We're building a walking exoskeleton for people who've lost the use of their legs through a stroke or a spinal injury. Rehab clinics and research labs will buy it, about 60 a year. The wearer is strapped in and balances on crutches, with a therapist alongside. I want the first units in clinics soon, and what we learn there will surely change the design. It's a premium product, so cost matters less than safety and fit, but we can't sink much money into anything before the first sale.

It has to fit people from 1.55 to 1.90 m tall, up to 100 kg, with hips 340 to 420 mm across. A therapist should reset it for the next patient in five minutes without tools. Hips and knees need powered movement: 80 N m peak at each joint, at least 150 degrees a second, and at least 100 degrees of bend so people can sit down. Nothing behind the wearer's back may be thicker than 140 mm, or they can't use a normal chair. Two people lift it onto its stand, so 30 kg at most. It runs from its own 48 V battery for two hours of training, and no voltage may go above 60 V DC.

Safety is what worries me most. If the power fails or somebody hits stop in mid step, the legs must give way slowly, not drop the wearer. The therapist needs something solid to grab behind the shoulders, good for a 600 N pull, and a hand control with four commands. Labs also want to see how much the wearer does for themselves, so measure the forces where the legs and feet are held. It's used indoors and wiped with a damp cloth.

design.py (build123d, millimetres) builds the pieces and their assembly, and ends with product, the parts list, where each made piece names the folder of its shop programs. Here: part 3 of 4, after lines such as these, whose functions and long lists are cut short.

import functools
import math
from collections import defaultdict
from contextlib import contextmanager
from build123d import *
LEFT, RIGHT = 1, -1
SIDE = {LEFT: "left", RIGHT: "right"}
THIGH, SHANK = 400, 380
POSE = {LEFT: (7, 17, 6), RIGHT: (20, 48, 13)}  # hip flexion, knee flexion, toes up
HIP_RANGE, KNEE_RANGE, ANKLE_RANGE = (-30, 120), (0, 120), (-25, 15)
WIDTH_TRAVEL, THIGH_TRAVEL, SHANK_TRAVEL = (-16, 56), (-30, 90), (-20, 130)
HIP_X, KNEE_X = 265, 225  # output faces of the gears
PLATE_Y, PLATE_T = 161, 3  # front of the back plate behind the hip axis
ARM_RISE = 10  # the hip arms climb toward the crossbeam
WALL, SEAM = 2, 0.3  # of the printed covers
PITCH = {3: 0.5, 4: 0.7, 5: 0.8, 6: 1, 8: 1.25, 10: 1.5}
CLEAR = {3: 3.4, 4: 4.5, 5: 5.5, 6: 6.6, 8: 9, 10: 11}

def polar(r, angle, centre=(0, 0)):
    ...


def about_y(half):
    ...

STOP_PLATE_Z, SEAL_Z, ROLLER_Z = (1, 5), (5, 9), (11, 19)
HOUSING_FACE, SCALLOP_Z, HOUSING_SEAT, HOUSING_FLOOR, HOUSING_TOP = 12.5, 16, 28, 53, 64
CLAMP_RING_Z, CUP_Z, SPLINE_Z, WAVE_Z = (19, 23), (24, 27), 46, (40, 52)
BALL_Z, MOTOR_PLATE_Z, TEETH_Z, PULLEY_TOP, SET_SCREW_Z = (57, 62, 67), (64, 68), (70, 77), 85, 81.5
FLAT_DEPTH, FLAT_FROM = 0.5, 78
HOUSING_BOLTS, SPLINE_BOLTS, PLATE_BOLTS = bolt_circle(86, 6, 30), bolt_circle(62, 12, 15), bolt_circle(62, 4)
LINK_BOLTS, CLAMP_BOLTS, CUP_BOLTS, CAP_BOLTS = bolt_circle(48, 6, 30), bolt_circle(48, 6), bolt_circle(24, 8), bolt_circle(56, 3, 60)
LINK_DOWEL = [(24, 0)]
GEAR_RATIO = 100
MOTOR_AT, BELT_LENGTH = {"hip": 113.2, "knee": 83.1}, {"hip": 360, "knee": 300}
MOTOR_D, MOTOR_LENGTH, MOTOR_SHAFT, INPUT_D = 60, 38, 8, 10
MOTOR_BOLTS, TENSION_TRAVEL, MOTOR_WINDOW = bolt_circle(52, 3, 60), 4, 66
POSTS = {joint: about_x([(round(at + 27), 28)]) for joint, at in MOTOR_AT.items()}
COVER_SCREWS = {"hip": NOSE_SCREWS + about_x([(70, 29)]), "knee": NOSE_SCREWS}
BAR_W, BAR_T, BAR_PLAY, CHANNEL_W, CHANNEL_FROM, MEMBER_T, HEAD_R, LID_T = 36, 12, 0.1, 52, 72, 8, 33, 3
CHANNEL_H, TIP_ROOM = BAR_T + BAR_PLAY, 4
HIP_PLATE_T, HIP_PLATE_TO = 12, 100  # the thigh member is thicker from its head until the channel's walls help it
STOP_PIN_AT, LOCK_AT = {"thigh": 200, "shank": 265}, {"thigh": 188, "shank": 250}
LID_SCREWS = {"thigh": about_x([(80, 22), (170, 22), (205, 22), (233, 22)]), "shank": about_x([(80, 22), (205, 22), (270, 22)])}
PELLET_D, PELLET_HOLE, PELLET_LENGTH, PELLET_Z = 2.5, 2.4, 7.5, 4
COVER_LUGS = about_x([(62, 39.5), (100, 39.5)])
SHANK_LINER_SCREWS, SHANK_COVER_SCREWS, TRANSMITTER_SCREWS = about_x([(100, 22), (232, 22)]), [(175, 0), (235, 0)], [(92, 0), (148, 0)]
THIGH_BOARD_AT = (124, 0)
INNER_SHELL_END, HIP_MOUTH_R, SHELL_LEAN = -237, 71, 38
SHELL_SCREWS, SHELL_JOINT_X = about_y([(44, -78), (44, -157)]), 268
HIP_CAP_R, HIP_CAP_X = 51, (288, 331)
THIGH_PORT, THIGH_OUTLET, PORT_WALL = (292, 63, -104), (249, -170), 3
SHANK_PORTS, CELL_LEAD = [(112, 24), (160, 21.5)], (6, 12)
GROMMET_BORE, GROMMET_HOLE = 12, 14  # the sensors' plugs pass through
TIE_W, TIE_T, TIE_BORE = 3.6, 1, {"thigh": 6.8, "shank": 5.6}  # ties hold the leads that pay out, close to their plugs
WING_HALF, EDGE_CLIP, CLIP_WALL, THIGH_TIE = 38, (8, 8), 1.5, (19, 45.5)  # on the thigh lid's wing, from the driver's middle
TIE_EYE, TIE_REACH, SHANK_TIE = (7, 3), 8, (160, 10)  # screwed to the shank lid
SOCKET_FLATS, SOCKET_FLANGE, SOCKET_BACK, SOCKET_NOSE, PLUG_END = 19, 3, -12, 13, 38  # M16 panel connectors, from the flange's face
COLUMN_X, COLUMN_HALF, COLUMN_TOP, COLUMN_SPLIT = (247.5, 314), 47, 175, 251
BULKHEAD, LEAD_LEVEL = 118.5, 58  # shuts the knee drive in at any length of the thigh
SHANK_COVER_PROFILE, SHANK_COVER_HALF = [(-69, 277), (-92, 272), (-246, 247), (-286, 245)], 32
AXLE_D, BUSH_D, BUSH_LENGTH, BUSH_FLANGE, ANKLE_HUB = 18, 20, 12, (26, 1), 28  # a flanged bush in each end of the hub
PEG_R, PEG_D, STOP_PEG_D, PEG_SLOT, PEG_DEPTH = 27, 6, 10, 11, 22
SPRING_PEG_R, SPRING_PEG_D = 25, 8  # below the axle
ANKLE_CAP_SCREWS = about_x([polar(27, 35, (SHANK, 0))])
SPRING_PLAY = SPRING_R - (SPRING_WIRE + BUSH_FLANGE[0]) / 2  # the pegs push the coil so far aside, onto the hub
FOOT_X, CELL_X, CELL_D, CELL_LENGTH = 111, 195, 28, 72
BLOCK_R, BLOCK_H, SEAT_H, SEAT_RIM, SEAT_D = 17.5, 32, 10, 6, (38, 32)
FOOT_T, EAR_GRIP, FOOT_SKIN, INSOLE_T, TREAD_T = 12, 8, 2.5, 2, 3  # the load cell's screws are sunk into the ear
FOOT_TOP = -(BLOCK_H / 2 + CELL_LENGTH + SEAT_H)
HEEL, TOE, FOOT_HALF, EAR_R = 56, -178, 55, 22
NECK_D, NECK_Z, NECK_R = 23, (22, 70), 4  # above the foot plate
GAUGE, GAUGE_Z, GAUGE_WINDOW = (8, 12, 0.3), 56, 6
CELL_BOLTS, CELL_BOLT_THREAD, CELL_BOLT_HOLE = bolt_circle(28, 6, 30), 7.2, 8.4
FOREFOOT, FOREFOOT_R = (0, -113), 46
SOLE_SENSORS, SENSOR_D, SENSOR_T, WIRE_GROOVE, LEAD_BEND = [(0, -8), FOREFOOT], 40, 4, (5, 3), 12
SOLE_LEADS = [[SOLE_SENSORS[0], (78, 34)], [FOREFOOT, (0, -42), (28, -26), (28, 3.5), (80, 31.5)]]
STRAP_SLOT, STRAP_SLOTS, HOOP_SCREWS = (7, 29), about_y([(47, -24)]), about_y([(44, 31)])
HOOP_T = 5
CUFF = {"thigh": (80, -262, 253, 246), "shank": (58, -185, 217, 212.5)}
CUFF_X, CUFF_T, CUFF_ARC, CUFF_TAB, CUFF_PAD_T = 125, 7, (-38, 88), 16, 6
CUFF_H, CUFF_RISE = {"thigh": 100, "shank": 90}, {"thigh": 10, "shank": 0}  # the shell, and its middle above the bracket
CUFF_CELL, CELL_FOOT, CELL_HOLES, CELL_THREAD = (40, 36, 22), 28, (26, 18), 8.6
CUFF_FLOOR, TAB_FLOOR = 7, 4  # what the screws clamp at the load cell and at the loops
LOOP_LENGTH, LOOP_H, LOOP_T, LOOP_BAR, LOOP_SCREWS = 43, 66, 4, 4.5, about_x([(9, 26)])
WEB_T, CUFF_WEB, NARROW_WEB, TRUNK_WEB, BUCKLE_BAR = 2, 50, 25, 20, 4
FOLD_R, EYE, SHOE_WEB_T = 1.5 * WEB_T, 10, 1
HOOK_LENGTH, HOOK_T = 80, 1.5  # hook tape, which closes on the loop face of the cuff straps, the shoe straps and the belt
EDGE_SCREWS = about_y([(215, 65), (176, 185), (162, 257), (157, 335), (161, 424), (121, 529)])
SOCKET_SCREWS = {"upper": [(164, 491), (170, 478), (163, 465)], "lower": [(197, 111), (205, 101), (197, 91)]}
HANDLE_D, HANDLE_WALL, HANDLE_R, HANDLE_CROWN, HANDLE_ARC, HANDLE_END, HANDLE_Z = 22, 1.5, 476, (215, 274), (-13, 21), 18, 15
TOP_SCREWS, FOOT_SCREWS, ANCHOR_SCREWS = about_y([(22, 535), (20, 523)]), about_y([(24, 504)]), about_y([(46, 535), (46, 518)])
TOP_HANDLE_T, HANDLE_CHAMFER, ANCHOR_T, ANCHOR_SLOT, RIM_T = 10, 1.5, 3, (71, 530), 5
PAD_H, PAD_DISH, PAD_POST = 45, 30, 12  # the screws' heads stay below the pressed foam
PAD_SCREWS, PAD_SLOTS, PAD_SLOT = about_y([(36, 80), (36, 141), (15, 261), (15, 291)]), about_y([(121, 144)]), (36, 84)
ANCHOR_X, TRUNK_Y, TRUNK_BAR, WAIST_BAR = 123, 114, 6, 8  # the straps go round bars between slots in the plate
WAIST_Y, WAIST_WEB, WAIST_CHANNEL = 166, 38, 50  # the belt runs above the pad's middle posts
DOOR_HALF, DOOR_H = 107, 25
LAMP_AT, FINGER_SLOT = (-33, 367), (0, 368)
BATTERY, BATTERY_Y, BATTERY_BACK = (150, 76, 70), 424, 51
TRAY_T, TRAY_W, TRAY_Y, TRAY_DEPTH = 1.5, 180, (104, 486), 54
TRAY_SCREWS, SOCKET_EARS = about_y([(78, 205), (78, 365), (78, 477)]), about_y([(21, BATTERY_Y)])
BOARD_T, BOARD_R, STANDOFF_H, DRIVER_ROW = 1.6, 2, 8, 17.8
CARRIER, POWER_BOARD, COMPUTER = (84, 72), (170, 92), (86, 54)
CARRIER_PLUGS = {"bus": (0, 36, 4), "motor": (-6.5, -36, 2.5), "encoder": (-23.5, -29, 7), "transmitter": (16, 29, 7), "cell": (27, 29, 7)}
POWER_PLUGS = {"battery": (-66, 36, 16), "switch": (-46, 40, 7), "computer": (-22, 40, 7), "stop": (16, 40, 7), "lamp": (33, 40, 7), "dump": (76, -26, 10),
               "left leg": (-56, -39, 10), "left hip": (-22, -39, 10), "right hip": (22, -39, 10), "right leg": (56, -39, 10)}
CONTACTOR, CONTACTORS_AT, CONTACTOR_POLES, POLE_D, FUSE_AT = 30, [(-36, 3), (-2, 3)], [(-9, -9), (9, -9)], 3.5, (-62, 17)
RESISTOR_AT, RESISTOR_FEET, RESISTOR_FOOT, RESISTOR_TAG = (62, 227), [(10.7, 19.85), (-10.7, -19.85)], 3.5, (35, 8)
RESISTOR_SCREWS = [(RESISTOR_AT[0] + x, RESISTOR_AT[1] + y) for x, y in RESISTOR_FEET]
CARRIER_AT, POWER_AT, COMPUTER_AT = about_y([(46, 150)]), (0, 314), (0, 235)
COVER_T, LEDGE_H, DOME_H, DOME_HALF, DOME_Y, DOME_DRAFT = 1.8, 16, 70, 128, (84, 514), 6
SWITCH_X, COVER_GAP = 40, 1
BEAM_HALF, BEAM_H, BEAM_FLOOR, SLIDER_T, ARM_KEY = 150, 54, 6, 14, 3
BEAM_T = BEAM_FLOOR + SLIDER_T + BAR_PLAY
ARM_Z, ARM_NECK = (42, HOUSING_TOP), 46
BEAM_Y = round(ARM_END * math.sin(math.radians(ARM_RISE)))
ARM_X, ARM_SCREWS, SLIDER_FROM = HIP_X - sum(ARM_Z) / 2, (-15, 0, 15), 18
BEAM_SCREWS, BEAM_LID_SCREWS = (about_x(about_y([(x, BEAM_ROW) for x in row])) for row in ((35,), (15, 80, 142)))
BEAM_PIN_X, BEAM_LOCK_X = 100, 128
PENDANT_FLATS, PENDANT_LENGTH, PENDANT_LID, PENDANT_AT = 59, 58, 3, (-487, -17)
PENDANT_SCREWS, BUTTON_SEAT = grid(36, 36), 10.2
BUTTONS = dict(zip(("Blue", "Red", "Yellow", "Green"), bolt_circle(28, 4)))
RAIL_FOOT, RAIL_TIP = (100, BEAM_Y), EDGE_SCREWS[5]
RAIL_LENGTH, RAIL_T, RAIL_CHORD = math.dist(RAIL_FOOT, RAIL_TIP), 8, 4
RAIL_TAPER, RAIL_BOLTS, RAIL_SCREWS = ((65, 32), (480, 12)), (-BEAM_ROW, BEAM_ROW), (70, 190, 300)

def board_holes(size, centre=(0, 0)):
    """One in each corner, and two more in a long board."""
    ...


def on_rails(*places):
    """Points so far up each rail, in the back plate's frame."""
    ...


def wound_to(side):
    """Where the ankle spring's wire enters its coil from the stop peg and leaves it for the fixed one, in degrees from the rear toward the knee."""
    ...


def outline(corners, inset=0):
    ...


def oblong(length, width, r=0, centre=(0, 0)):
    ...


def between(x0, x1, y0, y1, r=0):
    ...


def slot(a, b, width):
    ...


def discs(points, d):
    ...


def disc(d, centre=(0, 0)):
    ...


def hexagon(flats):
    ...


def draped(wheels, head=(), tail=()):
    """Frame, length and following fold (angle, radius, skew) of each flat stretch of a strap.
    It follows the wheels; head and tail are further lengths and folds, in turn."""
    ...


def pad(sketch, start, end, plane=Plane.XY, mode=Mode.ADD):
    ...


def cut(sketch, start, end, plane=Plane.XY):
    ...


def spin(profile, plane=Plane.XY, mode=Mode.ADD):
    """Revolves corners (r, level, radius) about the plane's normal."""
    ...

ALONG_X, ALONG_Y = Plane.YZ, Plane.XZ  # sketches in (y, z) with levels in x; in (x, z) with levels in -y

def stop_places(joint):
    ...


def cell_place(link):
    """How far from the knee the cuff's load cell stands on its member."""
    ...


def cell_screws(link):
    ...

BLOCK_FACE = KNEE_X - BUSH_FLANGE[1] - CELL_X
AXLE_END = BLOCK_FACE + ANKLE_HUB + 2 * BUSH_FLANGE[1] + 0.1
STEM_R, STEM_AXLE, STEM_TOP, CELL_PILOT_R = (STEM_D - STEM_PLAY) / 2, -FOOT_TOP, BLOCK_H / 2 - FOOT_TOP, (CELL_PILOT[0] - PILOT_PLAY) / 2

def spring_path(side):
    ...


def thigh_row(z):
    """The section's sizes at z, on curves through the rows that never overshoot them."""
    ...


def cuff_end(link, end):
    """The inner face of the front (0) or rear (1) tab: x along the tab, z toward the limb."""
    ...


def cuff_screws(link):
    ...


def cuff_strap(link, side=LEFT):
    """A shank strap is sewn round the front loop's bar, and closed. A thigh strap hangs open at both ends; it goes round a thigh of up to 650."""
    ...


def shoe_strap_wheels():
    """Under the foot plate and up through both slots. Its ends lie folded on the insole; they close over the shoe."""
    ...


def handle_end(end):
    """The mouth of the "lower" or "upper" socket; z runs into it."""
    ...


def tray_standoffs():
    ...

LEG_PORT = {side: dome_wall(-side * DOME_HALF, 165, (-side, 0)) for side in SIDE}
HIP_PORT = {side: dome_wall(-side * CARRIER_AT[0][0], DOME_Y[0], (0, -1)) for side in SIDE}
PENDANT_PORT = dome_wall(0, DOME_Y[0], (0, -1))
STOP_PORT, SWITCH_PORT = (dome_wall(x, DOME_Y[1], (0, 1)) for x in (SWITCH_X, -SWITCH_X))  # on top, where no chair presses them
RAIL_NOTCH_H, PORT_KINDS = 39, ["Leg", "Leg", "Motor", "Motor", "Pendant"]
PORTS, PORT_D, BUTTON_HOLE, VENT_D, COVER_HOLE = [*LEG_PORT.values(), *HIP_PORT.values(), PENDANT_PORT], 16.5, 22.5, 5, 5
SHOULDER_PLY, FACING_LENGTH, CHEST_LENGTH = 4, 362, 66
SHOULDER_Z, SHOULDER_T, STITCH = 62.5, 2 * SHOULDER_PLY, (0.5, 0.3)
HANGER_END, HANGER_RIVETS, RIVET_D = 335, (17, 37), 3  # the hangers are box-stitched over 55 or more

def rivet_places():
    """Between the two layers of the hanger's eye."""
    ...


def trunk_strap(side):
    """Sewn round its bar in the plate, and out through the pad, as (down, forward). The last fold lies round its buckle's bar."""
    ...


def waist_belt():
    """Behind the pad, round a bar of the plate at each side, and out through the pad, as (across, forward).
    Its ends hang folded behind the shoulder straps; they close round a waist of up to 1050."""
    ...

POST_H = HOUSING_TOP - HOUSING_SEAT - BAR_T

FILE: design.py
def make_battery_socket():
    floor = TRAY_DEPTH + TRAY_T
    with BuildPart() as socket:
        pad(oblong(30, 14, 1, (0, BATTERY_Y)), BATTERY_BACK, floor + 8)
        pad(oblong(50, 14, 3, (0, BATTERY_Y)), floor, floor + 5)
        cut(discs(SOCKET_EARS, 3), floor, floor + 5)
    return socket.part


def make_stop_button():
    with BuildPart() as button:
        spin([(0, -28), (10, -28), (10, -12), (11, -12), (11, 0), (15, 0), (15, 6), (10, 6), (10, 13), (20, 13), (20, 24, 7), (0, 24)])
    return button.part


def make_main_switch():
    with BuildPart() as switch:
        spin([(0, -28), (10, -28), (10, -12), (11, -12), (11, 0), (13, 0), (13, 2), (9, 2), (9, 6, 2), (0, 6)])
    return switch.part


def make_grommet(bore):
    r, seat = bore / 2, GROMMET_HOLE / 2
    with BuildPart() as grommet:
        spin([(r, -WALL - 1.5), (seat + 1.5, -WALL - 1.5, 1), (seat + 1.5, -WALL), (seat, -WALL), (seat, 0), (seat + 1.5, 0), (seat + 1.5, 1.5, 1), (r, 1.5)])
    return grommet.part


def make_edge_tie():
    """Its clip bites on the lid's edge; the leads run along z."""
    edge, (width, depth) = WING_HALF - THIGH_TIE[1], EDGE_CLIP
    with BuildPart() as tie:
        pad(between(-width / 2, width / 2, edge - depth, -(TIE_BORE["thigh"] + TIE_T) / 2), -LID_T / 2 - CLIP_WALL, LID_T / 2 + CLIP_WALL)
        cut(between(-width, width, edge - depth, edge), -LID_T / 2, LID_T / 2)
        pad(disc(TIE_BORE["thigh"] + 2 * TIE_T) - disc(TIE_BORE["thigh"]), -TIE_W / 2, TIE_W / 2)
    return tie.part


def make_screw_tie():
    """Its eye lies on the lid; the leads run along y."""
    (eye, height), r = TIE_EYE, TIE_BORE["shank"] / 2 + TIE_T
    with BuildPart() as tie:
        pad([disc(eye, (TIE_REACH, 0)), between(0, TIE_REACH, -TIE_W / 2, TIE_W / 2)], 0, height)
        pad(disc(2 * r, (0, r)), -TIE_W / 2, TIE_W / 2, ALONG_Y)
        cut(disc(TIE_BORE["shank"], (0, r)), -TIE_W, TIE_W, ALONG_Y)
        cut(disc(CLEAR[3], (TIE_REACH, 0)), 0, height)
    return tie.part


def make_lamp():
    with BuildPart() as lamp:
        spin([(0, -10), (3, -10), (3, 0), (4, 0), (4, 2), (3, 2), (3, DOOR_H + 1, 2), (0, DOOR_H + 1)])
    return lamp.part


def make_gland():
    with BuildPart() as gland:
        spin([(5, -8), (8, -8), (8, 0), (7.6, 0), (7.6, 5.5), (10.6, 5.5), (10.6, 19.5), (7.6, 25), (5, 25)])
        pad(hexagon(19) - disc(10), 0, 3.5)
    return gland.part


def make_panel_socket():
    """It goes in from behind with its leads on; the nut is outside."""
    with BuildPart() as socket:
        spin([(0, SOCKET_BACK), (7, SOCKET_BACK), (7, 0), (8, 0), (8, SOCKET_NOSE), (0, SOCKET_NOSE)])
        pad(hexagon(SOCKET_FLATS), -SOCKET_FLANGE, 0)
    return socket.part


def make_cable_plug():
    mouth = SOCKET_NOSE - 5.5
    with BuildPart() as plug:
        spin([(0, SOCKET_NOSE), (8, SOCKET_NOSE), (8, mouth), (9.5, mouth), (9.5, 18), (8.5, 19), (8.5, 30), (6, PLUG_END), (0, PLUG_END)])
    return plug.part


def make_push_button():
    catch = -PENDANT_LID - 0.1
    with BuildPart() as button:
        spin([(0, -16), (5, -16), (5, catch - 2), (5.5, catch), (5, catch), (5, 0), (6.5, 0), (6.5, 2), (4.5, 2), (4.5, 4.5, 1.5), (0, 4.5)])
    return button.part


def make_contactor():
    with BuildPart() as contactor:
        pad(oblong(CONTACTOR, CONTACTOR, 2), 0, CONTACTOR)
    return contactor.part


def make_braking_resistor():
    reach, level = RESISTOR_TAG
    with BuildPart() as resistor:
        pad(oblong(14.2, 49, 1), 0, 15)
        pad([oblong(8, 9, 1, (x - math.copysign(0.6, x), y)) for x, y in RESISTOR_FEET], 0, RESISTOR_FOOT)
        pad(disc(2.5, (0, level)), -reach, reach, ALONG_Y)
        cut(discs(RESISTOR_FEET, 3.2), 0, RESISTOR_FOOT)
    return resistor.part


def make_hook_tape(width):
    with BuildPart() as tape:
        pad(oblong(HOOK_LENGTH, width), 0, HOOK_T)
    return tape.part


def make_strap_rivet():
    cap = [(RIVET_D / 2, WEB_T), (5.5, WEB_T), (5.5, WEB_T + 1.5, 1.2), (0, WEB_T + 1.5)]
    with BuildPart() as rivet:
        spin([*((r, -z, *rest) for r, z, *rest in cap[::-1]), *cap])
    return rivet.part


def buckle_bar():
    cut(oblong(26, 16), 0, 10)
    pad(disc(BUCKLE_BAR, (0, WEB_T + BUCKLE_BAR / 2)), -13, 13, ALONG_X)


def make_buckle_socket():
    with BuildPart() as buckle:
        pad(outline(about_y([(16, -64, 4), (16, -42, 2), (11, -35, 6), (16, -26, 2), (16, 4, 2)])), 0, 9)
        cut([oblong(26, 4, 1, (0, y)) for y in (-58, -50)], 0, 9)
        buckle_bar()
    return buckle.part


def make_buckle_plug():
    with BuildPart() as buckle:
        pad(between(-17, 17, -21, 3, 2), 0, 7)
        pad([slot((x, -19), (0.8 * x, -49), 5) for x in (-13, 0, 13)], 0, 5)
        cut(oblong(26, 4, 1, (0, -13)), 0, 7)
        buckle_bar()
    return buckle.part


def make_d_ring():
    corners = about_y([(16, -16, 16), (16, 14, 5)])
    with BuildPart() as ring:
        pad(outline(corners) - outline(corners, 4), 0, 4)
        fillet(ring.edges().group_by(Axis.Z)[-1], 1.5)
    return ring.part


# ---- Assembly. Each copy is placed, given to its body and joined in the order in which it is fitted.
PLACES, BODIES, JOINS, ORDER = defaultdict(list), defaultdict(list), [], []
JOINTS, STOPS, COUPLES, DRIVES, SPRINGS, CABLES, TOOLS, LOADS = [], [], [], [], [], [], [], []
FLIP = Rot(180, 0, 0)
LOCKED = ["Cap screw M3x6", "Cap screw M3x12", "Cap screw M5x12", "Cap screw M5x16", "Cap screw M5x20", "Cap screw M6x12", "Cap screw M6x20", "Button screw M4x10",
          "Button screw M4x20", "Button screw M4x35", "Button screw M5x12", "Button screw M5x16", "Button screw M8x12", "Countersunk screw M3x8",
          "Countersunk screw M4x8", "Countersunk screw M4x10", "Countersunk screw M4x35", "Countersunk screw M5x14", "Countersunk screw M5x16",
          "Countersunk screw M5x20", "Countersunk screw M10x35", "Set screw M3x6"]  # in drives and frame
PENDANT_CORD = [(-487, 50, 28), (-411, 136, 14), (-346, 183, 14), (-305, 275, 73), (-259, 275, 418), (-244, 275, 700), (-238, 275, 940), (-150, 262, 930), (-60, 240, 870)]
HIP_LOOP = {LEFT: [(178, 228, 8), (236, 220, 8), (243, 205, 124), (269, 135, 128)],
            RIGHT: [(-172, 230, -24), (-238, 218, -24), (-256, 207, 40), (-305, 178, 56), (-378, 135, 8), (-372, 112, -82)]}


def leg_frames(side, back):
    hip, knee, ankle = POSE[side]
    thigh = back * Rot(-hip, 0, 0)
    shank = thigh * Pos(0, 0, -THIGH) * Rot(knee, 0, 0)
    return thigh, shank, shank * Pos(0, 0, -SHANK) * Rot(-ankle, 0, 0)


def point(frame, x=0, y=0, z=0):
    return [round(v, 4) for v in (frame * Pos(x, y, z)).position]


def way(frame, x=0, y=0, z=1):
    return [round(v, 6) for v in ((frame * Pos(x, y, z)).position - frame.position).normalized()]


def axes(origin, x_dir, z_dir):
    return Plane(origin, x_dir=x_dir, z_dir=z_dir).location


BACK = Pos(0, 0, -point(leg_frames(LEFT, Pos())[2], 0, TOE, FOOT_TOP - FOOT_T - TREAD_T)[2])
FRONT = BACK * axes((0, PLATE_Y, 0), (1, 0, 0), (0, -1, 0))
REAR = BACK * axes((0, PLATE_Y + PLATE_T, 0), (-1, 0, 0), (0, 1, 0))
COVER = REAR * Pos(Z=COVER_GAP)


def put(piece, body, places, comes=(0, 0, 1), travel=60, join=None, **step):
    """Fits one copy or several. They come from the given way, in their own frame."""
    several = isinstance(places, list)
    places = places if several else [places]
    names = [f"{piece}-{len(PLACES[piece]) + k + 1}" for k in range(len(places))]
    PLACES[piece] += places
    BODIES[body] += names
    JOINS.extend([name, *join] for name in names if join)
    ORDER.append({"put": list(names), **(step or {"from": way(places[0], *comes), "travel": travel})})
    return names if several else names[0]


def with_last():
    """The last two parts are one bought unit, and go in together."""
    last = ORDER.pop()
    ORDER[-1]["put"] += last["put"]


def fasten(piece, body, frame, points, z, up=1, travel=None, join=None):
    length = float(piece.rpartition("x")[2]) if "x" in piece else 8
    piece += ", thread lock" * (piece in LOCKED)
    return put(piece, body, [frame * Pos(x, y, z) * (Rot() if up > 0 else FLIP) for x, y in points], travel=travel or length + 12, join=join)


def by_way_of(heading, travel):
    """The last copies come round a corner: this is the outer part of their way."""
    step = ORDER[-1]
    step["path"] = [list(Vector(*step.pop("from")) * step.pop("travel")), list(Vector(*heading) * travel)]


@contextmanager
def built_aside(name, comes, travel):
    first = len(ORDER)
    yield
    steps = [{"put": ORDER[first]["put"]}, *ORDER[first + 1:]]
    ORDER[first:] = [*(step for step in steps if "group" in step), {"group": name, "steps": [step for step in steps if "group" not in step]},
                     {"put": [f"@{name}"], "from": comes, "travel": travel}]


def joint(name, kind, on, moves, at, axis, **more):
    JOINTS.append({"name": name, "type": kind, "on": on, "moves": moves, "at": at, "axis": axis, **more})


def cable(d, *stretches, tight=None):
    """Each stretch is a body, a frame, and corners in that frame. The corners are rounded as widely as their room allows;
    tight gives the radii of some, counted from the end."""
    corners = [(body, (frame * Pos(*at)).position) for body, frame, *points in stretches for at in points]
    runs = [b - a for (_, a), (_, b) in zip(corners, corners[1:])]
    turns = [0, *(math.tan(math.radians(a.get_angle(b) / 2)) for a, b in zip(runs, runs[1:])), 0]
    through = [(*corners[0], runs[0])]
    for k, (body, corner) in enumerate(corners[1:-1], 1):
        if turns[k] < 0.01:
            through.append((body, corner, runs[k]))
            continue
        setback = turns[k] * min((tight or {}).get(k - len(corners), 25 * d), *((runs[n].length - 1) / (turns[n] + turns[n + 1]) for n in (k - 1, k)))
        through += [(body, corner - runs[k - 1].normalized() * setback, runs[k - 1]), (body, corner + runs[k].normalized() * setback, runs[k])]
    through.append((*corners[-1], runs[-1]))
    CABLES.append({"d": d, "finish": "black rubber", "through": [[body, point(Pos(at)), way(Pos(), *heading)] for body, at, heading in through]})


DOWN = (0, 0, -1)


def fit_drive(name, kind, side, fixed, moving, case, output):
    """Gear, belt and motor, built onto the hip arm or lower thigh member. Returns the end stops' buffers."""
    shaft_body, rotor_body, motor = f"{name} input", f"{name} rotor", case * Pos(MOTOR_AT[kind], 0)
    housing = put("Gear housing", fixed, case, DOWN)
    with built_aside(f"{name} input shaft", way(case, *DOWN), 90):
        shaft = put("Input shaft", shaft_body, case)
        for z in BALL_Z[:2]:
            put("Input bearing inner ring", shaft_body, case * Pos(Z=z), join=(shaft, "press"))
            put("Input bearing outer ring", fixed, case * Pos(Z=z))
            with_last()
        put("Shaft circlip", shaft_body, case, join=(shaft, "snap"))
        put("Key", shaft_body, case, (1, 0, 0), 15)
    put("Bore circlip", fixed, case, DOWN, join=(housing, "snap"))
    put("Circular spline", fixed, case, DOWN)
    fasten("Cap screw M3x12", fixed, case, SPLINE_BOLTS, SPLINE_Z, -1, 55)
    cam = put("Wave generator", shaft_body, case, DOWN)
    fasten("Shaft end washer", shaft_body, case, [(0, 0)], WAVE_Z[0], -1, 45)
    fasten("Cap screw M3x6", shaft_body, case, [(0, 0)], WAVE_Z[0] - 1, -1, 45)
    with built_aside(f"{name} output", way(case, *DOWN), 60):
        flange = put("Output flange", moving, output)
        put("Roller bearing inner ring", moving, output)
        put("Roller bearing outer ring", fixed, output)
        with_last()
        put("Clamp ring", moving, output)
        fasten("Countersunk screw M3x8", moving, output, CLAMP_BOLTS, CLAMP_RING_Z[1])
        cup = put("Flexspline", moving, output)
        fasten("Cap screw M5x12", moving, output, CUP_BOLTS, CUP_Z[1], travel=45)
        fasten("Dowel 4x10", moving, output, LINK_DOWEL, 5, -1, join=(flange, "press"))  # the 4 mm dowels are m6 in H7, and shut in
    ring = put("Seal ring", fixed, case, DOWN)
    put("Lip seal", fixed, case, DOWN, join=(ring, "press"))
    plate = case if kind == "hip" else case * Rot(Z=side * (180 + KNEE_RANGE[1] / 2))
    stops = [(x, side * y) for x, y in stop_places(kind)]
    with built_aside(f"{name} stops", way(case, *DOWN), 40):
        put(f"Hip stop plate {SIDE[side]}" if kind == "hip" else "Knee stop plate", fixed, plate)
        posts = fasten("End stop", fixed, plate, stops, STOP_PLATE_Z[0], -1)
        fasten("Cap screw M6x12", fixed, plate, stops, STOP_PLATE_Z[1])
        buffers = [fasten("Stop buffer", fixed, plate, [at], STOP_PLATE_Z[0], -1, join=(post, "press"))[0] for at, post in zip(stops, posts)]
    fasten("Countersunk screw M4x35", fixed, case, HOUSING_BOLTS, STOP_PLATE_Z[0], -1)
    if kind == "knee":
        fasten("Motor post", fixed, case, POSTS[kind], HOUSING_TOP - POST_H)
    with built_aside(f"{name} motor", way(case), 60):
        put("Motor plate" if kind == "hip" else "Knee motor plate", fixed, case)
        stator, rotor = put("Motor stator", fixed, motor, DOWN), put("Motor rotor", rotor_body, motor)
        with_last()
        fasten("Button screw M4x10", fixed, motor, MOTOR_BOLTS, MOTOR_PLATE_Z[1])
    fasten("Button screw M4x10", fixed, case, PLATE_BOLTS + POSTS[kind], MOTOR_PLATE_Z[1])
    small = put("Motor pulley", rotor_body, motor)
    belt = put("Toothed belt" if kind == "hip" else "Knee toothed belt", fixed, case)
    large = put("Gear pulley", shaft_body, case)
    for body, frame, d in ((rotor_body, motor, MOTOR_SHAFT), (shaft_body, case, INPUT_D)):
        fasten("Set screw M3x6", body, frame * ALONG_X.location, [(0, SET_SCREW_Z)], d / 2 - FLAT_DEPTH + 6)

    axis, limits, now = ([-1, 0, 0], HIP_RANGE, POSE[side][0]) if kind == "hip" else ([1, 0, 0], KNEE_RANGE, POSE[side][1])
    joint(name, "hinge", fixed, moving, point(case), axis, range=[limit - now for limit in limits])
    joint(shaft_body, "hinge", fixed, shaft_body, point(case, z=BALL_Z[1]), axis)
    joint(rotor_body, "hinge", fixed, rotor_body, point(motor, z=BALL_Z[0]), axis)
    COUPLES.append({"follows": shaft_body, "drive": name, "ratio": -GEAR_RATIO, "between": [cam, cup], "unit": True})
    COUPLES.append({"follows": rotor_body, "drive": shaft_body, "between": [small, large], "belt": belt})
    # 0.114 N m/A through 122.5:1, with 72% left by belt and gear: 26 N m at the motor's rated 0.3 N m, 80 N m at the driver's limit of 8 A.
    # Without power a relay shorts the motor's phases: the joint then yields at 22 degrees a second under 68 N m.
    DRIVES.append({"joint": name, "by": [stator, rotor], "rated": 26, "peak": 80, "speed": 183, "brake": False})
    return buffers


def set_length(name, fixed, moving, bar, pin, lock, stem, axis, travel):
    """A bar slides in its channel once the lock screw is four turns out; it locks at each hole of its row."""
    with built_aside(f"{name} lock screw", way(lock), 50):
        screw = put(f"{stem} lock screw", f"{name} lock", lock)
        put("Locking pellet", f"{name} lock", lock * Pos(Z=PELLET_Z) * ALONG_X.location, travel=12, join=(screw, "press"))
    joint(f"{name} lock", "screw", fixed, f"{name} lock", point(lock), way(lock), pitch=PITCH[8], range=[0, 5040], comes_out=True)
    joint(name, "slide", fixed, moving, point(lock, z=-BAR_W / 2), axis, range=list(travel), after={f"{name} lock": 1440}, holds_by=[screw, bar])
    STOPS.extend({"joint": name, "at": end, "between": [bar, pin]} for end in travel)


def fit_board(piece, body, frame, size):
    board = put(piece, body, frame)
    fasten("Button screw M3x6", body, frame, board_holes(size), BOARD_T)
    if piece == "Driver board":
        put("Servo driver", body, frame * Pos(Z=BOARD_T), join=(board, "solder"))
    if piece == "Power board":
        fasten("Contactor", body, frame, CONTACTORS_AT, BOARD_T, join=(board, "solder"))
    return frame * Pos(Z=BOARD_T)


def fit_socket(kind, body, frame, wall, aside):
    put(f"{kind} socket", body, frame * Pos(Z=-wall), DOWN, 30)
    by_way_of(aside, 100)
    fasten("Lock nut M16", body, frame, [(0, 0)], 0, travel=25)


def last_stretch(stretches):
    frame, length, _ = stretches[-1]
    return frame * Pos(length - HOOK_LENGTH, 0)


def fit_hook_tape(piece, body, strap, start, face):
    """It is sewn on beforehand, and threaded with its strap."""
    put(piece, body, start * Pos(HOOK_LENGTH / 2, 0, face) * (Rot() if face > 0 else FLIP), join=(strap, "sew"), in_place="threaded")


def fit_cuff(link, side, body, limb):
    place = limb * Pos(side * CUFF_X, 0, CUFF[link][1] + CUFF_RISE[link])
    shared = place * Rot(0, 90 - 90 * side, 0)
    with built_aside(f"{SIDE[side]} {link} cuff", [-side, 0, 0], 40):
        cuff = put(f"{link.title()} cuff {SIDE[side]}", body, place)
        loops = []
        for tab in (shared * cuff_end(link, end).location for end in (0, 1)):
            loops.append(put("Strap loop", body, tab, travel=20))
            fasten("Button screw M4x8", body, tab, LOOP_SCREWS, -TAB_FLOOR, -1)
    if side == LEFT:
        LOADS.append({"on": cuff, "newtons": 580, "way": way(place, 0, 1, 0), "at": point(place, *polar(CUFF[link][0], 45))})  # the knee's peak torque
    seat = CUFF[link][2] - CUFF_CELL[2] - CUFF_X - CUFF_FLOOR
    for piece, level in (("Wide washer M5", seat), ("Button screw M5x16", seat - 1.2)):
        fasten(piece, body, place * ALONG_X.location, cuff_screws(link), side * level, -side, CUFF[link][0] + 22)
        by_way_of(way(place, 0, -1, 0), 200)
    put(f"{link.title()} cuff pad", body, shared, (0, 0, side), CUFF_H[link] + 2, (cuff, "glue"))
    strap = put(f"Thigh strap {SIDE[side]}" if link == "thigh" else "Shank strap", body, shared, in_place="threaded")
    JOINS.extend([strap, loop, "tie"] for loop in loops)
    stretches = cuff_strap(link, side)
    for start in (stretches[0][0], last_stretch(stretches)) if link == "thigh" else (stretches[-2][0],):
        fit_hook_tape("Hook tape", body, strap, shared * start, WEB_T / 2)


def fit_foot(side, body, foot):
    """Returns the stop peg and the sole's frame."""
    sole, post = foot * Pos(side * FOOT_X, 0, FOOT_TOP), foot * Pos(side * CELL_X, 0, 0)
    column = post * Pos(Z=FOOT_TOP) * Rot(Z=90 - 90 * side)
    cell = put("Ankle load cell", body, column)
    put("Strain gauge", body, post * Pos(Z=FOOT_TOP), (0, 1, 0), 20, (cell, "glue"))  # epoxy, on bared steel
    put("Cell sleeve", body, post * Pos(Z=FOOT_TOP + SEAT_H), travel=STEM_TOP, join=(cell, "glue"))  # neutral silicone
    block = put(f"Ankle block {SIDE[side]}", body, post, join=(cell, "glue"))  # retaining compound fills the play of the stem, and of the axle in it
    axle = put("Ankle axle", body, post * axes((0, 0, 0), (0, 0, 1), (side, 0, 0)), join=(block, "press"))
    JOINS.append([axle, cell, "glue"])
    fasten("Countersunk screw M10x35", body, post, [(0, 0)], BLOCK_H / 2)
    peg, = fasten("Dowel 10x40", body, post * ALONG_X.location, [(PEG_R, 0)], side * (BLOCK_FACE - PEG_DEPTH), side, join=(block, "press"))
    plate = put(f"Foot plate {SIDE[side]}", body, sole, DOWN)
    fasten("Countersunk screw M5x14", body, column, CELL_BOLTS, -EAR_GRIP, -1)  # class 10.9, tightened to 8 N m
    fasten("Sole force sensor", body, sole, SOLE_SENSORS, 0, join=(plate, "glue"))
    insole = put("Insole", body, sole, join=(plate, "glue"))
    put("Forefoot pad", body, sole * Pos(*FOREFOOT), join=(plate, "glue"))
    put("Heel hoop", body, sole)
    fasten("Countersunk screw M4x10", body, sole, HOOP_SCREWS, HOOP_T)
    put("Tread", body, sole * Pos(Z=-FOOT_T - TREAD_T), DOWN, join=(plate, "glue"))
    instep = sole * Pos(0, STRAP_SLOTS[0][1]) * Rot(90, 0, 0)
    strap = put("Shoe strap", body, instep, join=(plate, "tie"), in_place="threaded")
    fit_hook_tape("Narrow hook tape", body, strap, instep * draped(shoe_strap_wheels())[0][0], SHOE_WEB_T / 2)
    TOOLS.append({"on": insole, "at": point(sole, 0, -60, INSOLE_T), "payload_kg": 4})  # shoe, foot and half the shank of a 100 kg wearer, estimated
    if side == LEFT:
        LOADS.append({"on": plate, "newtons": 1200, "way": way(sole), "at": point(sole, *FOREFOOT, -FOOT_T)})  # wearer and robot on one forefoot
    return peg, sole

def fit_back():
    """The back plate with all behind it. Returns the boards' frames."""
    plate = put("Back plate", "back", FRONT)
    beam = REAR * Pos(0, BEAM_Y)
    crossbeam = put("Crossbeam", "back", beam)
    fasten("Button screw M5x12", "back", beam, BEAM_SCREWS, -PLATE_T, -1)
    sliders = {}
    for side, hand in SIDE.items():
        pin, = fasten("Dowel 6x10", "back", beam, [(-side * BEAM_PIN_X, 0)], 0, join=(crossbeam, "press"))
        sliders[side] = put("Hip slider", f"{hand} hip", beam * Pos(Z=BEAM_FLOOR) * Rot(Z=90 + 90 * side)), pin
    put("Crossbeam lid", "back", beam * Pos(Z=BEAM_T))
    fasten("Button screw M5x12", "back", beam, BEAM_LID_SCREWS, BEAM_T + LID_T)
    for foot, tip in zip(on_rails(0), on_rails(RAIL_LENGTH)):
        up = Vector(*tip) - Vector(*foot)
        put("Spine rail", "back", REAR * axes((*foot, 0), up, (up.Y, -up.X, 0)), (0, 1, 0))
    fasten("Button screw M4x35", "back", FRONT, on_rails(*RAIL_BOLTS), 0)
    fasten("Countersunk screw M4x10", "back", FRONT, on_rails(*RAIL_SCREWS), 0)
    for side, hand in SIDE.items():
        lock = beam * Pos(-side * BEAM_LOCK_X, -BAR_W / 2, BEAM_FLOOR + SLIDER_T / 2) * Rot(90, 0, 0)
        set_length(f"{hand} hip width", "back", f"{hand} hip", *sliders[side], lock, "Short", [side, 0, 0], WIDTH_TRAVEL)
        screws = {end: [(-side * x, y) for x, y in points] for end, points in SOCKET_SCREWS.items()}
        with built_aside(f"{hand} handle", way(REAR), 60):
            bow = REAR if side == RIGHT else REAR * Pos(Z=2 * HANDLE_Z) * Rot(0, 180, 0)
            tube = put("Side handle", "back", bow)
            for end in screws:
                socket = put(f"{end.title()} handle socket {hand}", "back", REAR, join=(tube, "glue"))
                ORDER[-1]["from"] = way(bow * handle_end(end).location)
                fasten("Insert M4x6", "back", REAR, screws[end], 0, -1, join=(socket, "press"))  # knurled and melted in
        fasten("Button screw M4x10", "back", REAR, screws["upper"] + screws["lower"], -PLATE_T, -1)
    put("Top rim", "back", FRONT * Pos(Z=-PLATE_T / 2), (0, 1, 0), join=(plate, "glue"))
    handle = put("Top handle", "back", FRONT)
    LOADS.append({"on": handle, "newtons": 600, "way": [0, 0, 1], "at": point(FRONT, 0, 600, TOP_HANDLE_T / 2)})  # a helper steadies the wearer
    anchor = put("Strap anchor", "back", FRONT * Pos(Z=TOP_HANDLE_T))
    fasten("Button screw M3x8", "back", FRONT, ANCHOR_SCREWS, TOP_HANDLE_T + ANCHOR_T)
    fasten("Button screw M4x25", "back", FRONT, TOP_SCREWS, TOP_HANDLE_T + ANCHOR_T)
    fasten("Button screw M4x20", "back", FRONT, FOOT_SCREWS, TOP_HANDLE_T)
    fasten("Lock nut M4", "back", REAR, TOP_SCREWS + FOOT_SCREWS, 0)

    fasten("Pad post", "back", FRONT, PAD_SCREWS, 0)
    fasten("Countersunk screw M4x8", "back", REAR, PAD_SCREWS, 0)
    put("Power lamp", "back", FRONT * Pos(*LAMP_AT))
    fasten("Lamp nut", "back", FRONT, [LAMP_AT], -PLATE_T, -1)
    with built_aside("electronics", way(REAR), 90):
        tray = put("Equipment tray", "back", REAR)
        fasten("Clinch nut M4", "back", REAR, TRAY_SCREWS, TRAY_T, join=(tray, "press"))  # clinched
        put("Standoff M3x8", "back", [REAR * Pos(*at) for at in tray_standoffs()], DOWN, 20, (tray, "press"))
        put("Battery socket", "back", REAR)
        fasten("Button screw M3x6", "back", REAR, SOCKET_EARS, TRAY_DEPTH, -1, 70)
        boards = {"power": fit_board("Power board", "back", REAR * Pos(*POWER_AT, STANDOFF_H), POWER_BOARD),
                  "computer": fit_board("Computer", "back", REAR * Pos(*COMPUTER_AT, STANDOFF_H), COMPUTER)}
        for side, at in zip((RIGHT, LEFT), CARRIER_AT):
            boards[side] = fit_board("Driver board", "back", REAR * Pos(*at, STANDOFF_H), CARRIER)
    fasten("Countersunk screw M4x10", "back", FRONT, TRAY_SCREWS, 0)
    put("Braking resistor", "back", REAR * Pos(*RESISTOR_AT, TRAY_T))
    fasten("Button screw M3x8", "back", REAR, RESISTOR_SCREWS, TRAY_T + RESISTOR_FOOT, travel=40)

    put("Back pad", "back", FRONT)
    fasten("Wide washer", "back", FRONT, PAD_SCREWS, PAD_POST, travel=40)
    fasten("Button screw M4x6", "back", FRONT, PAD_SCREWS, PAD_POST + 1, travel=40)
    for side, hand in SIDE.items():
        place = FRONT * Pos(side * ANCHOR_X, TRUNK_Y) * Rot(Z=-90) * Rot(90, 0, 0)
        run, length, (angle, *_) = trunk_strap(side)[-2]
        with built_aside(f"{hand} trunk strap", way(FRONT), 60):
            bar = place * run * Pos(length, 0) * (Pos(Z=FOLD_R) * Rot(Y=-90) if angle > 0 else FLIP * Pos(Z=FOLD_R))
            buckle = put("Buckle plug", "back", bar * Pos(Z=-WEB_T - BUCKLE_BAR / 2) * Rot(Z=90))
            strap = put(f"Trunk strap {hand}", "back", place, join=(buckle, "tie"), in_place="threaded")
        JOINS.append([strap, plate, "tie"])
    waist = FRONT * Pos(0, WAIST_Y) * Rot(90, 0, 0)
    belt = put("Waist belt", "back", waist, in_place="threaded")
    fit_hook_tape("Belt hook tape", "back", belt, waist * last_stretch(waist_belt()), WEB_T / 2)

    fasten("Cover post", "back", REAR, [at for at in EDGE_SCREWS if at not in about_y([RAIL_TIP])], 0)
    fasten("Button screw M4x10", "back", FRONT, EDGE_SCREWS, 0)
    with built_aside("rear cover", way(REAR), 90):
        put("Rear cover", "back", COVER)
        for kind, port in zip(PORT_KINDS, PORTS):
            fit_socket(kind, "back", COVER * port.location, COVER_T, way(COVER, *DOWN))
        for piece, port in (("Emergency stop button", STOP_PORT), ("Main switch", SWITCH_PORT)):
            put(piece, "back", COVER * port.location)
            fasten("Button nut", "back", COVER * port.location, [(0, 0)], -COVER_T, -1, 40)
            by_way_of(way(COVER, *DOWN), 80)
    fasten("Button screw M4x8", "back", COVER, EDGE_SCREWS, LEDGE_H + COVER_T)
    for kind, port in zip(PORT_KINDS, PORTS):
        put(f"{kind} plug", "back", COVER * port.location * Pos(Z=-COVER_T), travel=7)
        by_way_of(way(COVER), 60)
    put("Battery pack", "back", REAR * Pos(0, BATTERY_Y, BATTERY_BACK), DOWN, 110)
    with built_aside("battery door", way(FRONT), 60):
        door = put("Battery door", "back", FRONT, join=(plate, "snap"))
        put("Battery cushion", "back", FRONT * Pos(0, BATTERY_Y, DOOR_H - WALL), DOWN, join=(door, "glue"))
    fit_harness(anchor)
    fit_pendant()
    wire_back(boards)
    return boards


def fit_harness(anchor):
    face, hangers, linings, straps = FRONT * Pos(Z=SHOULDER_Z + SHOULDER_T), {}, {}, {}
    for side, hand in SIDE.items():
        comes = (-1, -3, 0) if side == LEFT else (0, -1, 0)
        edge_on = FRONT * ALONG_X.offset(side * ANCHOR_SLOT[0]).location
        hangers[side] = put("Hanger strap", "back", edge_on, join=(anchor, "tie"), in_place="threaded")
        put("Strap rivet", "back", [edge_on * place for place in rivet_places()], travel=20, join=(hangers[side], "stake"))
        straps[side] = put(f"Shoulder strap {hand}", "back", FRONT * Pos(Z=SHOULDER_Z + SHOULDER_PLY), comes, 550, (hangers[side], "sew"))
        linings[side] = put(f"Shoulder strap {hand}", "back", FRONT * Pos(Z=SHOULDER_Z), comes, 550, (straps[side], "sew"))
    for piece, web, strap, place, comes in (
            ("Buckle socket", "Strap facing", linings[LEFT], FRONT * Pos(2, -78, SHOULDER_Z) * Rot(Z=-16) * Rot(Y=180), (0, -1, 0)),
            ("Buckle plug", "Chest strap", hangers[LEFT], face * Pos(80, 316, WEB_T) * Rot(Z=12), (0, 1, 0)),
            ("Buckle socket", "Chest strap", linings[RIGHT], FRONT * Pos(-30, 322, SHOULDER_Z) * Rot(Z=8) * Rot(Y=180), (0, 1, 0)),
            ("Buckle socket", "Strap facing", straps[RIGHT], face * Pos(-97, -60) * Rot(Z=-3), (0, -1, 0))):
        with built_aside(f"{web} on {strap}", way(place, *comes), 450):
            buckle = put(piece, "back", place)
            webbing = put(web, "back", place * axes((0, 0, 0), (0, -1, 0), (-1, 0, 0)), join=(buckle, "tie"), in_place="threaded")
        JOINS.append([webbing, strap, "sew"])
    put("Chest strap", "back", face * Pos(-22, 320) * Rot(90, 0, 0), (0, 1, 0), join=(straps[RIGHT], "sew"))
    put("D ring", "back", face * Pos(-89, 171, WEB_T) * Rot(Z=-9), join=(webbing, "sew"))  # it hangs in a sewn fold


def fit_pendant():
    back = Pos(*PENDANT_AT, PENDANT_FLATS / 2) * Rot(90, 0, 0)
    face = back * Pos(Z=PENDANT_LENGTH + PENDANT_LID)
    with built_aside("pendant", [0, 0, 1], 80):
        case = put("Pendant case", "back", back)
        fasten("Insert M3x4", "back", back, PENDANT_SCREWS, PENDANT_LENGTH, join=(case, "press"))  # knurled and melted in
        put("Cable gland", "back", back * FLIP, travel=30)
        fasten("Lock nut M16", "back", back, [(0, 0)], PORT_WALL, travel=70)
        lid = put("Pendant lid", "back", back * Pos(Z=PENDANT_LENGTH))
        for colour, (x, y) in BUTTONS.items():
            put(f"{colour} button", "back", face * Pos(x, y), travel=30, join=(lid, "snap"))
            for tag in (-2, 2):
                cable(1.2, ("back", face * Pos(x + tag, y), (0, 0, -16), (0, 0, -26)), ("back", back, (tag, 0, 20), (tag, 0, 10)))
        fasten("Button screw M3x8", "back", face, PENDANT_SCREWS, 0)
    cable(5, ("back", back, (0, 0, 10), (0, 0, -28)), ("back", Pos(), *PENDANT_CORD), ("back", COVER * PENDANT_PORT.location, (0, 0, 105), (0, 0, PLUG_END - COVER_T)))


def wire_back(boards):
    """What the rear cover carries has a loop in its leads, so that the cover can be lifted and unplugged."""
    power, computer = boards["power"], boards["computer"]
    over_tray = TRAY_DEPTH + 8

    def down_to(name, pin=0, level=over_tray):
        return "back", power * Pos(pin, 0), (*POWER_PLUGS[name][:2], level - STANDOFF_H - BOARD_T), POWER_PLUGS[name]

    def inside(port, reach, pin=0):
        return "back", COVER * port.location, (pin, 0, SOCKET_BACK - COVER_T), (pin, 0, -reach)

    for name, port, hand in (("switch", SWITCH_PORT, -1), ("stop", STOP_PORT, 1)):
        cable(3, ("back", COVER * port.location, (0, 0, -28), (0, 0, -40)),
              ("back", REAR, *((hand * x, y, over_tray) for x, y in ((SWITCH_X, DOME_Y[1] - 40), (104, 440), (104, 400)))), down_to(name))
    for lead in (-1, 1):
        cable(4.5, ("back", REAR, (8 * lead, BATTERY_Y - 7, over_tray), (8 * lead, BATTERY_Y - 40 - 4 * lead, over_tray)), down_to("battery", 3.6 * lead, 52))
        cable(1.2, ("back", FRONT * Pos(*LAMP_AT), (-1.25 * lead, 0, -10), (-1.25 * lead, 0, -35)), down_to("lamp", 1.25 * lead, 32))
        reach, level = RESISTOR_TAG
        cable(2, ("back", REAR * Pos(*RESISTOR_AT, TRAY_T), (0, lead * (reach - 2), level), (0, lead * (reach - 2), 34)), down_to("dump", -1.5 * lead, 36))
    x, y, _ = POWER_PLUGS["computer"]
    cable(3, ("back", power, POWER_PLUGS["computer"], (x, y, 36)), ("back", computer, (0, 23, 36), (0, 23, 8)))
    cable(3, inside(PENDANT_PORT, 45), ("back", REAR, (22, 135, 64), (-30, 165, 64)), ("back", computer, (0, -23, 50), (0, -23, 8)))
    for side, hand in SIDE.items():
        x, y, z = CARRIER_PLUGS["bus"]
        cable(5, ("back", boards[side], (x, y, z), (x, y + 17, z), (x, y + 17, 37)), down_to(f"{hand} hip", level=46))
        cable(5, inside(LEG_PORT[side], 120), ("back", REAR, (-side * 8, 225, 58), (-side * 100, 235, 58)), down_to(f"{hand} leg", level=54))
        x, y, z = CARRIER_PLUGS["motor"]
        cable(4.5, inside(HIP_PORT[side], 66, -2.5 * side), ("back", REAR, (-side * 88, 150, 60), (-side * 88, 99, 54), (-side * 88, 99, 12)),
              ("back", boards[side], (x, y - 15, z), (x, y, z)))
        x, y, z = CARRIER_PLUGS["encoder"]
        cable(4, inside(HIP_PORT[side], 72, 2.5 * side), ("back", boards[side], (x, 6, 52), (x, y, 52), (x, y, z)))

def fit_leg(side, boards):
    hand = SIDE[side]
    hip, upper_thigh, lower_thigh, upper_shank, lower_shank, foot_body = (f"{hand} {link}" for link in ("hip", "upper thigh", "lower thigh", "upper shank", "lower shank", "foot"))
    thigh, shank, foot = leg_frames(side, BACK)
    out, inward = (side, 0, 0), (-side, 0, 0)
    hip_case = BACK * axes((side * HIP_X, 0, 0), (0, *polar(1, ARM_RISE)), inward)
    hip_out = thigh * axes((side * HIP_X, 0, 0), DOWN, inward)
    knee_case = thigh * axes((side * KNEE_X, 0, -THIGH), (0, 0, 1), out)
    knee_out = shank * axes((side * KNEE_X, 0, 0), DOWN, out)
    rearward = Rot(-90, 0, 0)

    # Hip
    with built_aside(f"{hand} hip drive", [0, -1, 0], 100):
        put(f"Hip arm {hand}", hip, hip_case)
        hip_buffers = fit_drive(f"{hand} hip", "hip", side, hip, upper_thigh, hip_case, hip_out)
        put("Hip motor cover", hip, hip_case, DOWN)
        fasten("Button screw M3x6", hip, hip_case, POSTS["hip"], ARM_Z[0] - WALL, -1, 30)
        put(f"Hip cover {hand}", hip, hip_case)
        fasten("Button screw M3x6", hip, hip_case, COVER_SCREWS["hip"], MOTOR_PLATE_Z[1] + 2.5, travel=35)
    fasten("Cap screw M6x20", hip, REAR, [(-side * ARM_X, BEAM_Y + y) for y in ARM_SCREWS], BEAM_FLOOR + SLIDER_T)

    # Thigh
    thigh_member = put("Upper thigh member", upper_thigh, hip_out, DOWN)
    fasten("Cap screw M5x20", upper_thigh, hip_out, LINK_BOLTS, -HIP_PLATE_T, -1)
    thigh_pin, = fasten("Dowel 6x16", upper_thigh, hip_out, [(STOP_PIN_AT["thigh"], 0)], -MEMBER_T, join=(thigh_member, "press"))
    thigh_cell = knee_case * Pos(cell_place("thigh"), 0, HOUSING_SEAT) * FLIP
    with built_aside(f"{hand} knee drive", list(inward), 90):
        thigh_bar = put("Lower thigh member", lower_thigh, knee_case)
        knee_buffers = fit_drive(f"{hand} knee", "knee", side, lower_thigh, upper_shank, knee_case, knee_out)
        put("Cuff load cell", lower_thigh, thigh_cell)
        fasten("Countersunk screw M5x20", lower_thigh, knee_case, cell_screws("thigh"), HOUSING_SEAT + BAR_T, travel=60)
    with built_aside(f"{hand} thigh lid", list(inward), 20):
        lid = put("Thigh lid", upper_thigh, hip_out * Pos(Z=CHANNEL_H))
        put("Standoff M3x8", upper_thigh, [hip_out * Pos(*at, CHANNEL_H) for at in board_holes(CARRIER, THIGH_BOARD_AT)], DOWN, 20, (lid, "press"))
    fasten("Button screw M4x10", upper_thigh, hip_out, LID_SCREWS["thigh"], CHANNEL_H + LID_T)
    driver = fit_board("Driver board", upper_thigh, hip_out * Pos(*THIGH_BOARD_AT, CHANNEL_H + STANDOFF_H) * Rot(Z=90 - 90 * side), CARRIER)
    put("Edge cable tie", upper_thigh, driver * Pos(*THIGH_TIE, LID_T / 2 - STANDOFF_H - BOARD_T), (0, 1, 0), 20, (lid, "clamp"))

    # Knee and thigh covers
    with built_aside(f"{hand} knee cover", list(out), 110):
        cover = put(f"Knee cover {hand}", lower_thigh, knee_case)
        fasten("Insert M3x4", lower_thigh, knee_case, COVER_LUGS, HOUSING_SEAT + BAR_T, -1, 45, (cover, "press"))  # knurled and melted in
    put(f"Knee lid {hand}", lower_thigh, knee_case, DOWN)
    fasten("Countersunk screw M3x25", lower_thigh, knee_case, COVER_LUGS, COLUMN_X[0] - KNEE_X, -1, 60)
    by_way_of((0, -1, 0), 200)
    put("Knee cap", lower_thigh, knee_case)
    fasten("Button screw M3x6", lower_thigh, knee_case, COVER_SCREWS["knee"], MOTOR_PLATE_Z[1] + 2.5, travel=35)
    across, port = thigh * ALONG_X.location, thigh * Pos(side * THIGH_PORT[0], *THIGH_PORT[1:]) * rearward
    with built_aside(f"{hand} outer shell", list(out), 120):
        shell = put(f"Outer thigh shell {hand}", upper_thigh, thigh * Rot(Y=side * SHELL_LEAN))
        fasten("Insert M3x4", upper_thigh, across, SHELL_SCREWS, side * SHELL_JOINT_X, -side, join=(shell, "glue"))  # set in epoxy: resin doesn't melt
        fit_socket("Leg", upper_thigh, port, PORT_WALL, inward)
        put(f"Thigh panel {hand}", upper_thigh, thigh, out, join=(shell, "glue"))
    put("Leg plug", upper_thigh, port * Pos(Z=-PORT_WALL), travel=20)
    put("Hip cap", upper_thigh, hip_out, DOWN)
    fasten("Cap screw M3x25", upper_thigh, hip_out, CAP_BOLTS, HIP_X - HIP_CAP_X[0] - 3, -1, 80)
    inner_shell = put(f"Inner thigh shell {hand}", upper_thigh, thigh, DOWN, 10)
    by_way_of(inward, 130)
    outlet_x, outlet_z = THIGH_OUTLET
    put("Grommet", upper_thigh, thigh * Pos(side * outlet_x, thigh_row(outlet_z)[2], outlet_z) * rearward, travel=20, join=(inner_shell, "snap"))
    fasten("Button screw M3x8", upper_thigh, across, SHELL_SCREWS, side * (SHELL_JOINT_X - 3), -side, 60)
    lock = thigh * Pos(side * (HIP_X - BAR_T / 2), BAR_W / 2, -LOCK_AT["thigh"]) * rearward
    set_length(f"{hand} thigh length", upper_thigh, lower_thigh, thigh_bar, thigh_pin, lock, "Long", way(thigh, *DOWN), THIGH_TRAVEL)

    # Shank
    shank_member = put("Upper shank member", upper_shank, knee_out, DOWN)
    fasten("Cap screw M5x16", upper_shank, knee_out, LINK_BOLTS, -MEMBER_T, -1)
    put("Knee disc", upper_shank, knee_out, DOWN)
    fasten("Button screw M3x8", upper_shank, knee_out, CAP_BOLTS, -MEMBER_T - 3, -1)
    shank_pin, = fasten("Dowel 6x16", upper_shank, knee_out, [(STOP_PIN_AT["shank"], 0)], -MEMBER_T, join=(shank_member, "press"))
    shank_cell = knee_out * Pos(cell_place("shank"), 0, -MEMBER_T) * Rot(0, 180, 0)
    put("Cuff load cell", upper_shank, shank_cell)
    fasten("Countersunk screw M5x16", upper_shank, knee_out, cell_screws("shank"), 0, travel=35)
    ankle = knee_out * Pos(SHANK, 0) * Rot(Z=90 * side)
    with built_aside(f"{hand} lower shank", list(out), 40):
        shank_bar = put("Lower shank member", lower_shank, knee_out)
        put("Ankle bush", lower_shank, ankle, DOWN, join=(shank_bar, "press"))
        put("Ankle bush", lower_shank, ankle * Pos(Z=ANKLE_HUB) * FLIP, DOWN, join=(shank_bar, "press"))
        fasten("Dowel 8x32", lower_shank, knee_out, [(SHANK + SPRING_PEG_R, 0)], 0, join=(shank_bar, "press"))
    put("Shank lid", upper_shank, knee_out * Pos(Z=CHANNEL_H))
    deck = knee_out * Pos(Z=CHANNEL_H + LID_T)
    fasten("Button screw M4x10", upper_shank, deck, LID_SCREWS["shank"], 0)
    put("Force transmitter", upper_shank, deck)
    fasten("Button screw M3x6", upper_shank, deck, TRANSMITTER_SCREWS, 3)
    tie = deck * Pos(SHANK_TIE[0], -side * SHANK_TIE[1])
    put("Screw cable tie", upper_shank, tie)
    fasten("Button screw M3x6", upper_shank, tie, [(TIE_REACH, 0)], TIE_EYE[1])
    shank_cover = put(f"Shank cover {hand}", upper_shank, knee_out, travel=110)
    for grommet, (down, level) in zip(("Strain relief grommet", "Grommet"), SHANK_PORTS):
        put(grommet, upper_shank, shank * Pos(side * (KNEE_X + level), SHANK_COVER_HALF, -down) * rearward, travel=20, join=(shank_cover, "snap"))
    fasten("Button screw M3x6", upper_shank, deck, SHANK_COVER_SCREWS, 3, travel=35)
    put("Shank liner", upper_shank, knee_out * Pos(Z=-MEMBER_T - 3), DOWN)
    fasten("Button screw M3x8", upper_shank, knee_out, SHANK_LINER_SCREWS, -MEMBER_T - 3, -1)
    lock = shank * Pos(side * (KNEE_X + BAR_T / 2), BAR_W / 2, -LOCK_AT["shank"]) * rearward
    set_length(f"{hand} shank length", upper_shank, lower_shank, shank_bar, shank_pin, lock, "Short", way(shank, *DOWN), SHANK_TRAVEL)

    # Ankle and foot
    with built_aside(f"{hand} foot", list(inward), 45):
        peg, sole = fit_foot(side, foot_body, foot)
    axle_end = ankle * Pos(Z=CELL_X + AXLE_END - KNEE_X)
    put("Axle washer", foot_body, axle_end)
    fasten("Button screw M8x12", foot_body, axle_end, [(0, 0)], 2)
    first, last = wound_to(side)
    coil = ankle * Pos(*polar(-SPRING_PLAY, side * (first - (first - last) % 360 / 2)))  # it bears on the hub midway between its legs
    spring = put(f"Ankle spring {hand}", lower_shank, coil)
    put("Ankle cap", lower_shank, knee_out)
    fasten("Button screw M3x8", lower_shank, knee_out, ANKLE_CAP_SCREWS, BAR_T + 3, travel=40)
    moving_leg, _, fixed_leg = spring_path(side)
    SPRINGS.append({"copy": spring, "from": [lower_shank, point(coil, *fixed_leg @ 1)], "to": [foot_body, point(coil, *moving_leg @ 0)]})
    joint(f"{hand} ankle", "hinge", lower_shank, foot_body, point(ankle, z=BAR_T / 2), [-1, 0, 0], range=[limit - POSE[side][2] for limit in ANKLE_RANGE])
    for name, limits, now, pairs in zip(("hip", "knee", "ankle"), (HIP_RANGE, KNEE_RANGE, ANKLE_RANGE), POSE[side],
                                        ([[thigh_member, b] for b in hip_buffers], [[shank_member, b] for b in knee_buffers], [[peg, shank_bar]] * 2)):
        STOPS.extend({"joint": f"{hand} {name}", "at": limit - now, "between": pair} for limit, pair in zip(limits, pairs))
    fit_cuff("shank", side, upper_shank, shank)
    fit_cuff("thigh", side, lower_thigh, thigh)

    # Cables. The loops inside the thigh shell and the shank cover pay out as the links are lengthened.
    def on(body, frame, *corners):
        return body, frame, *((side * x, y, z) for x, y, z in corners)

    cable(8, ("back", COVER * LEG_PORT[side].location, (0, 0, PLUG_END - COVER_T), (0, 0, 66)), ("back", BACK, *HIP_LOOP[side]),
          (upper_thigh, port, (0, 0, 72), (0, 0, PLUG_END - PORT_WALL)))
    x, y, z = CARRIER_PLUGS["bus"]
    cable(5, (upper_thigh, port, (0, 0, SOCKET_BACK - PORT_WALL)), on(upper_thigh, thigh, (THIGH_PORT[0], -52, THIGH_PORT[2])), (upper_thigh, driver, (x, y + 16.5, z), (x, y, z)))
    for name, d, shift in (("motor", 4.5, 2.4), ("encoder", 4, -2.4)):
        x, y, z = CARRIER_PLUGS[name]
        cable(d, ("back", COVER * HIP_PORT[side].location, (0, shift, PLUG_END - COVER_T), (0, shift, 66)),
              on("back", BACK, (100, 224 + shift, 18), (148, 210 + shift, 62)), on(hip, BACK, (186 + shift, 202 + shift, -18), (186 + shift, 162, -18 + shift), (188 + shift, 162 + shift, 6)),
              (hip, hip_case, (164, side * shift, 75), (MOTOR_AT["hip"] + MOTOR_D / 2, side * shift, 57)))
        cable(d, (upper_thigh, driver, (x, y, z), (x, -52.5, z)),
              on(upper_thigh, thigh, (282, 47, -135 - 2 * shift), (281, 27 + shift, -56 + shift), (281, -30 - shift, -56 + shift), (281, -30 - shift, -125), (300 + 2 * shift, -24, -178)),
              (lower_thigh, knee_case, *((up, -side * shift, LEAD_LEVEL) for up in (COLUMN_TOP + 12, BULKHEAD + 8, MOTOR_AT["knee"] + MOTOR_D / 2))))

    def to_outlet(name, shift, lie):
        x, y, z = CARRIER_PLUGS[name]
        tied = [(THIGH_TIE[0] + lie, THIGH_TIE[1], level) for level in (z, -22)]
        loop = [(301 + shift, -42, -135), (301 + shift, -22, -66), (301 + shift, 22, -66), (301 + shift, 36, outlet_z - shift)]
        return (upper_thigh, driver, (x, y, z), *tied), on(upper_thigh, thigh, *loop, *((outlet_x, y, outlet_z - shift) for y in (41, 58, 80)))

    lead_x, lead_z = CUFF["thigh"][3] - CELL_LEAD[0], CUFF["thigh"][1] + CELL_LEAD[1]
    cable(3, *to_outlet("cell", 2.2, 2), on(lower_thigh, thigh, *((lead_x, y, lead_z - sag) for y, sag in ((76, 55), (42, 55), (42, 0), (26, 0), (CELL_FOOT / 2, 0)))))
    (inlet, high), (outlet, low) = SHANK_PORTS
    cable(4, *to_outlet("transmitter", -2, -1.5), on(lower_thigh, thigh, (outlet_x, 95 + 2.6 * POSE[side][1], 25 - THIGH)),
          on(upper_shank, shank, *((KNEE_X + high, y, -inlet) for y in (62 + POSE[side][1] / 2, 34, 15))))

    def from_transmitter(dx, dz, lane=None):
        x, above, end = KNEE_X + low + dx, KNEE_X + 31.5, 5 - TRANSMITTER_SCREWS[1][0]
        down, tied = polar(1.4, 90 - 40 * (lane or 0), (SHANK_TIE[0], KNEE_X + CHANNEL_H + LID_T + TIE_T + TIE_BORE["shank"] / 2))
        inside = [(x, 12, end), (x, 12, dz - outlet)] if lane is None else [
            (KNEE_X + 25, lane + 3, end), (tied, lane + 3, -down), (tied, -23 - lane, -down), (above + 2, -23 - lane, lane - 84),
            (above + 2, 22 + lane, lane - 84), (above, 21.5 + lane, -124), (x, 19.5 + lane / 2, dz - outlet)]
        return on(upper_shank, shank, *inside, (x, 31, dz - outlet), (x, 54 + 2 * dz, dz - outlet))

    cable(2.5, from_transmitter(-2, 2), on(upper_shank, shank, *((CUFF["shank"][3] - CELL_LEAD[0], y, CUFF["shank"][1] + CELL_LEAD[1]) for y in (48, 26, CELL_FOOT / 2))))
    cable(3, from_transmitter(-2, -2, -3), on(upper_shank, shank, (192, 80, -215), (190, 135, -305)),
          on(foot_body, foot, (CELL_X - 6, 48, 20), *((CELL_X, y, FOOT_TOP + GAUGE_Z) for y in (44, CELL_D / 2 + 1, NECK_D / 2 + GAUGE[2]))))
    for k, corners in enumerate(SOLE_LEADS):
        sensor, *bends, mouth = (Vector(*corner, -WIRE_GROOVE[1] / 2) for corner in corners)
        first, last = ((b - a).normalized() for a, b in ((sensor, [*bends, mouth][0]), ([sensor, *bends][-1], mouth)))
        cable(2.5, from_transmitter(2, 4 * k - 2, 3 * k), on(upper_shank, shank, (196 + 3 * k, 82, -215), (193 + 3 * k, 138, -305)), on(foot_body, foot, (CELL_X - 3 + 3 * k, 50, 20)),
              on(foot_body, sole, mouth + last * 10, *bends[::-1], sensor + first * (SENSOR_D / 2 - 1)), tight={-2 - n: LEAD_BEND for n in range(len(bends) + 1)})


def copies(piece, part):
    return [place * part for place in PLACES[piece]]


def made(material, finish, **more):
    return {"material": material, "finish": finish, **more}
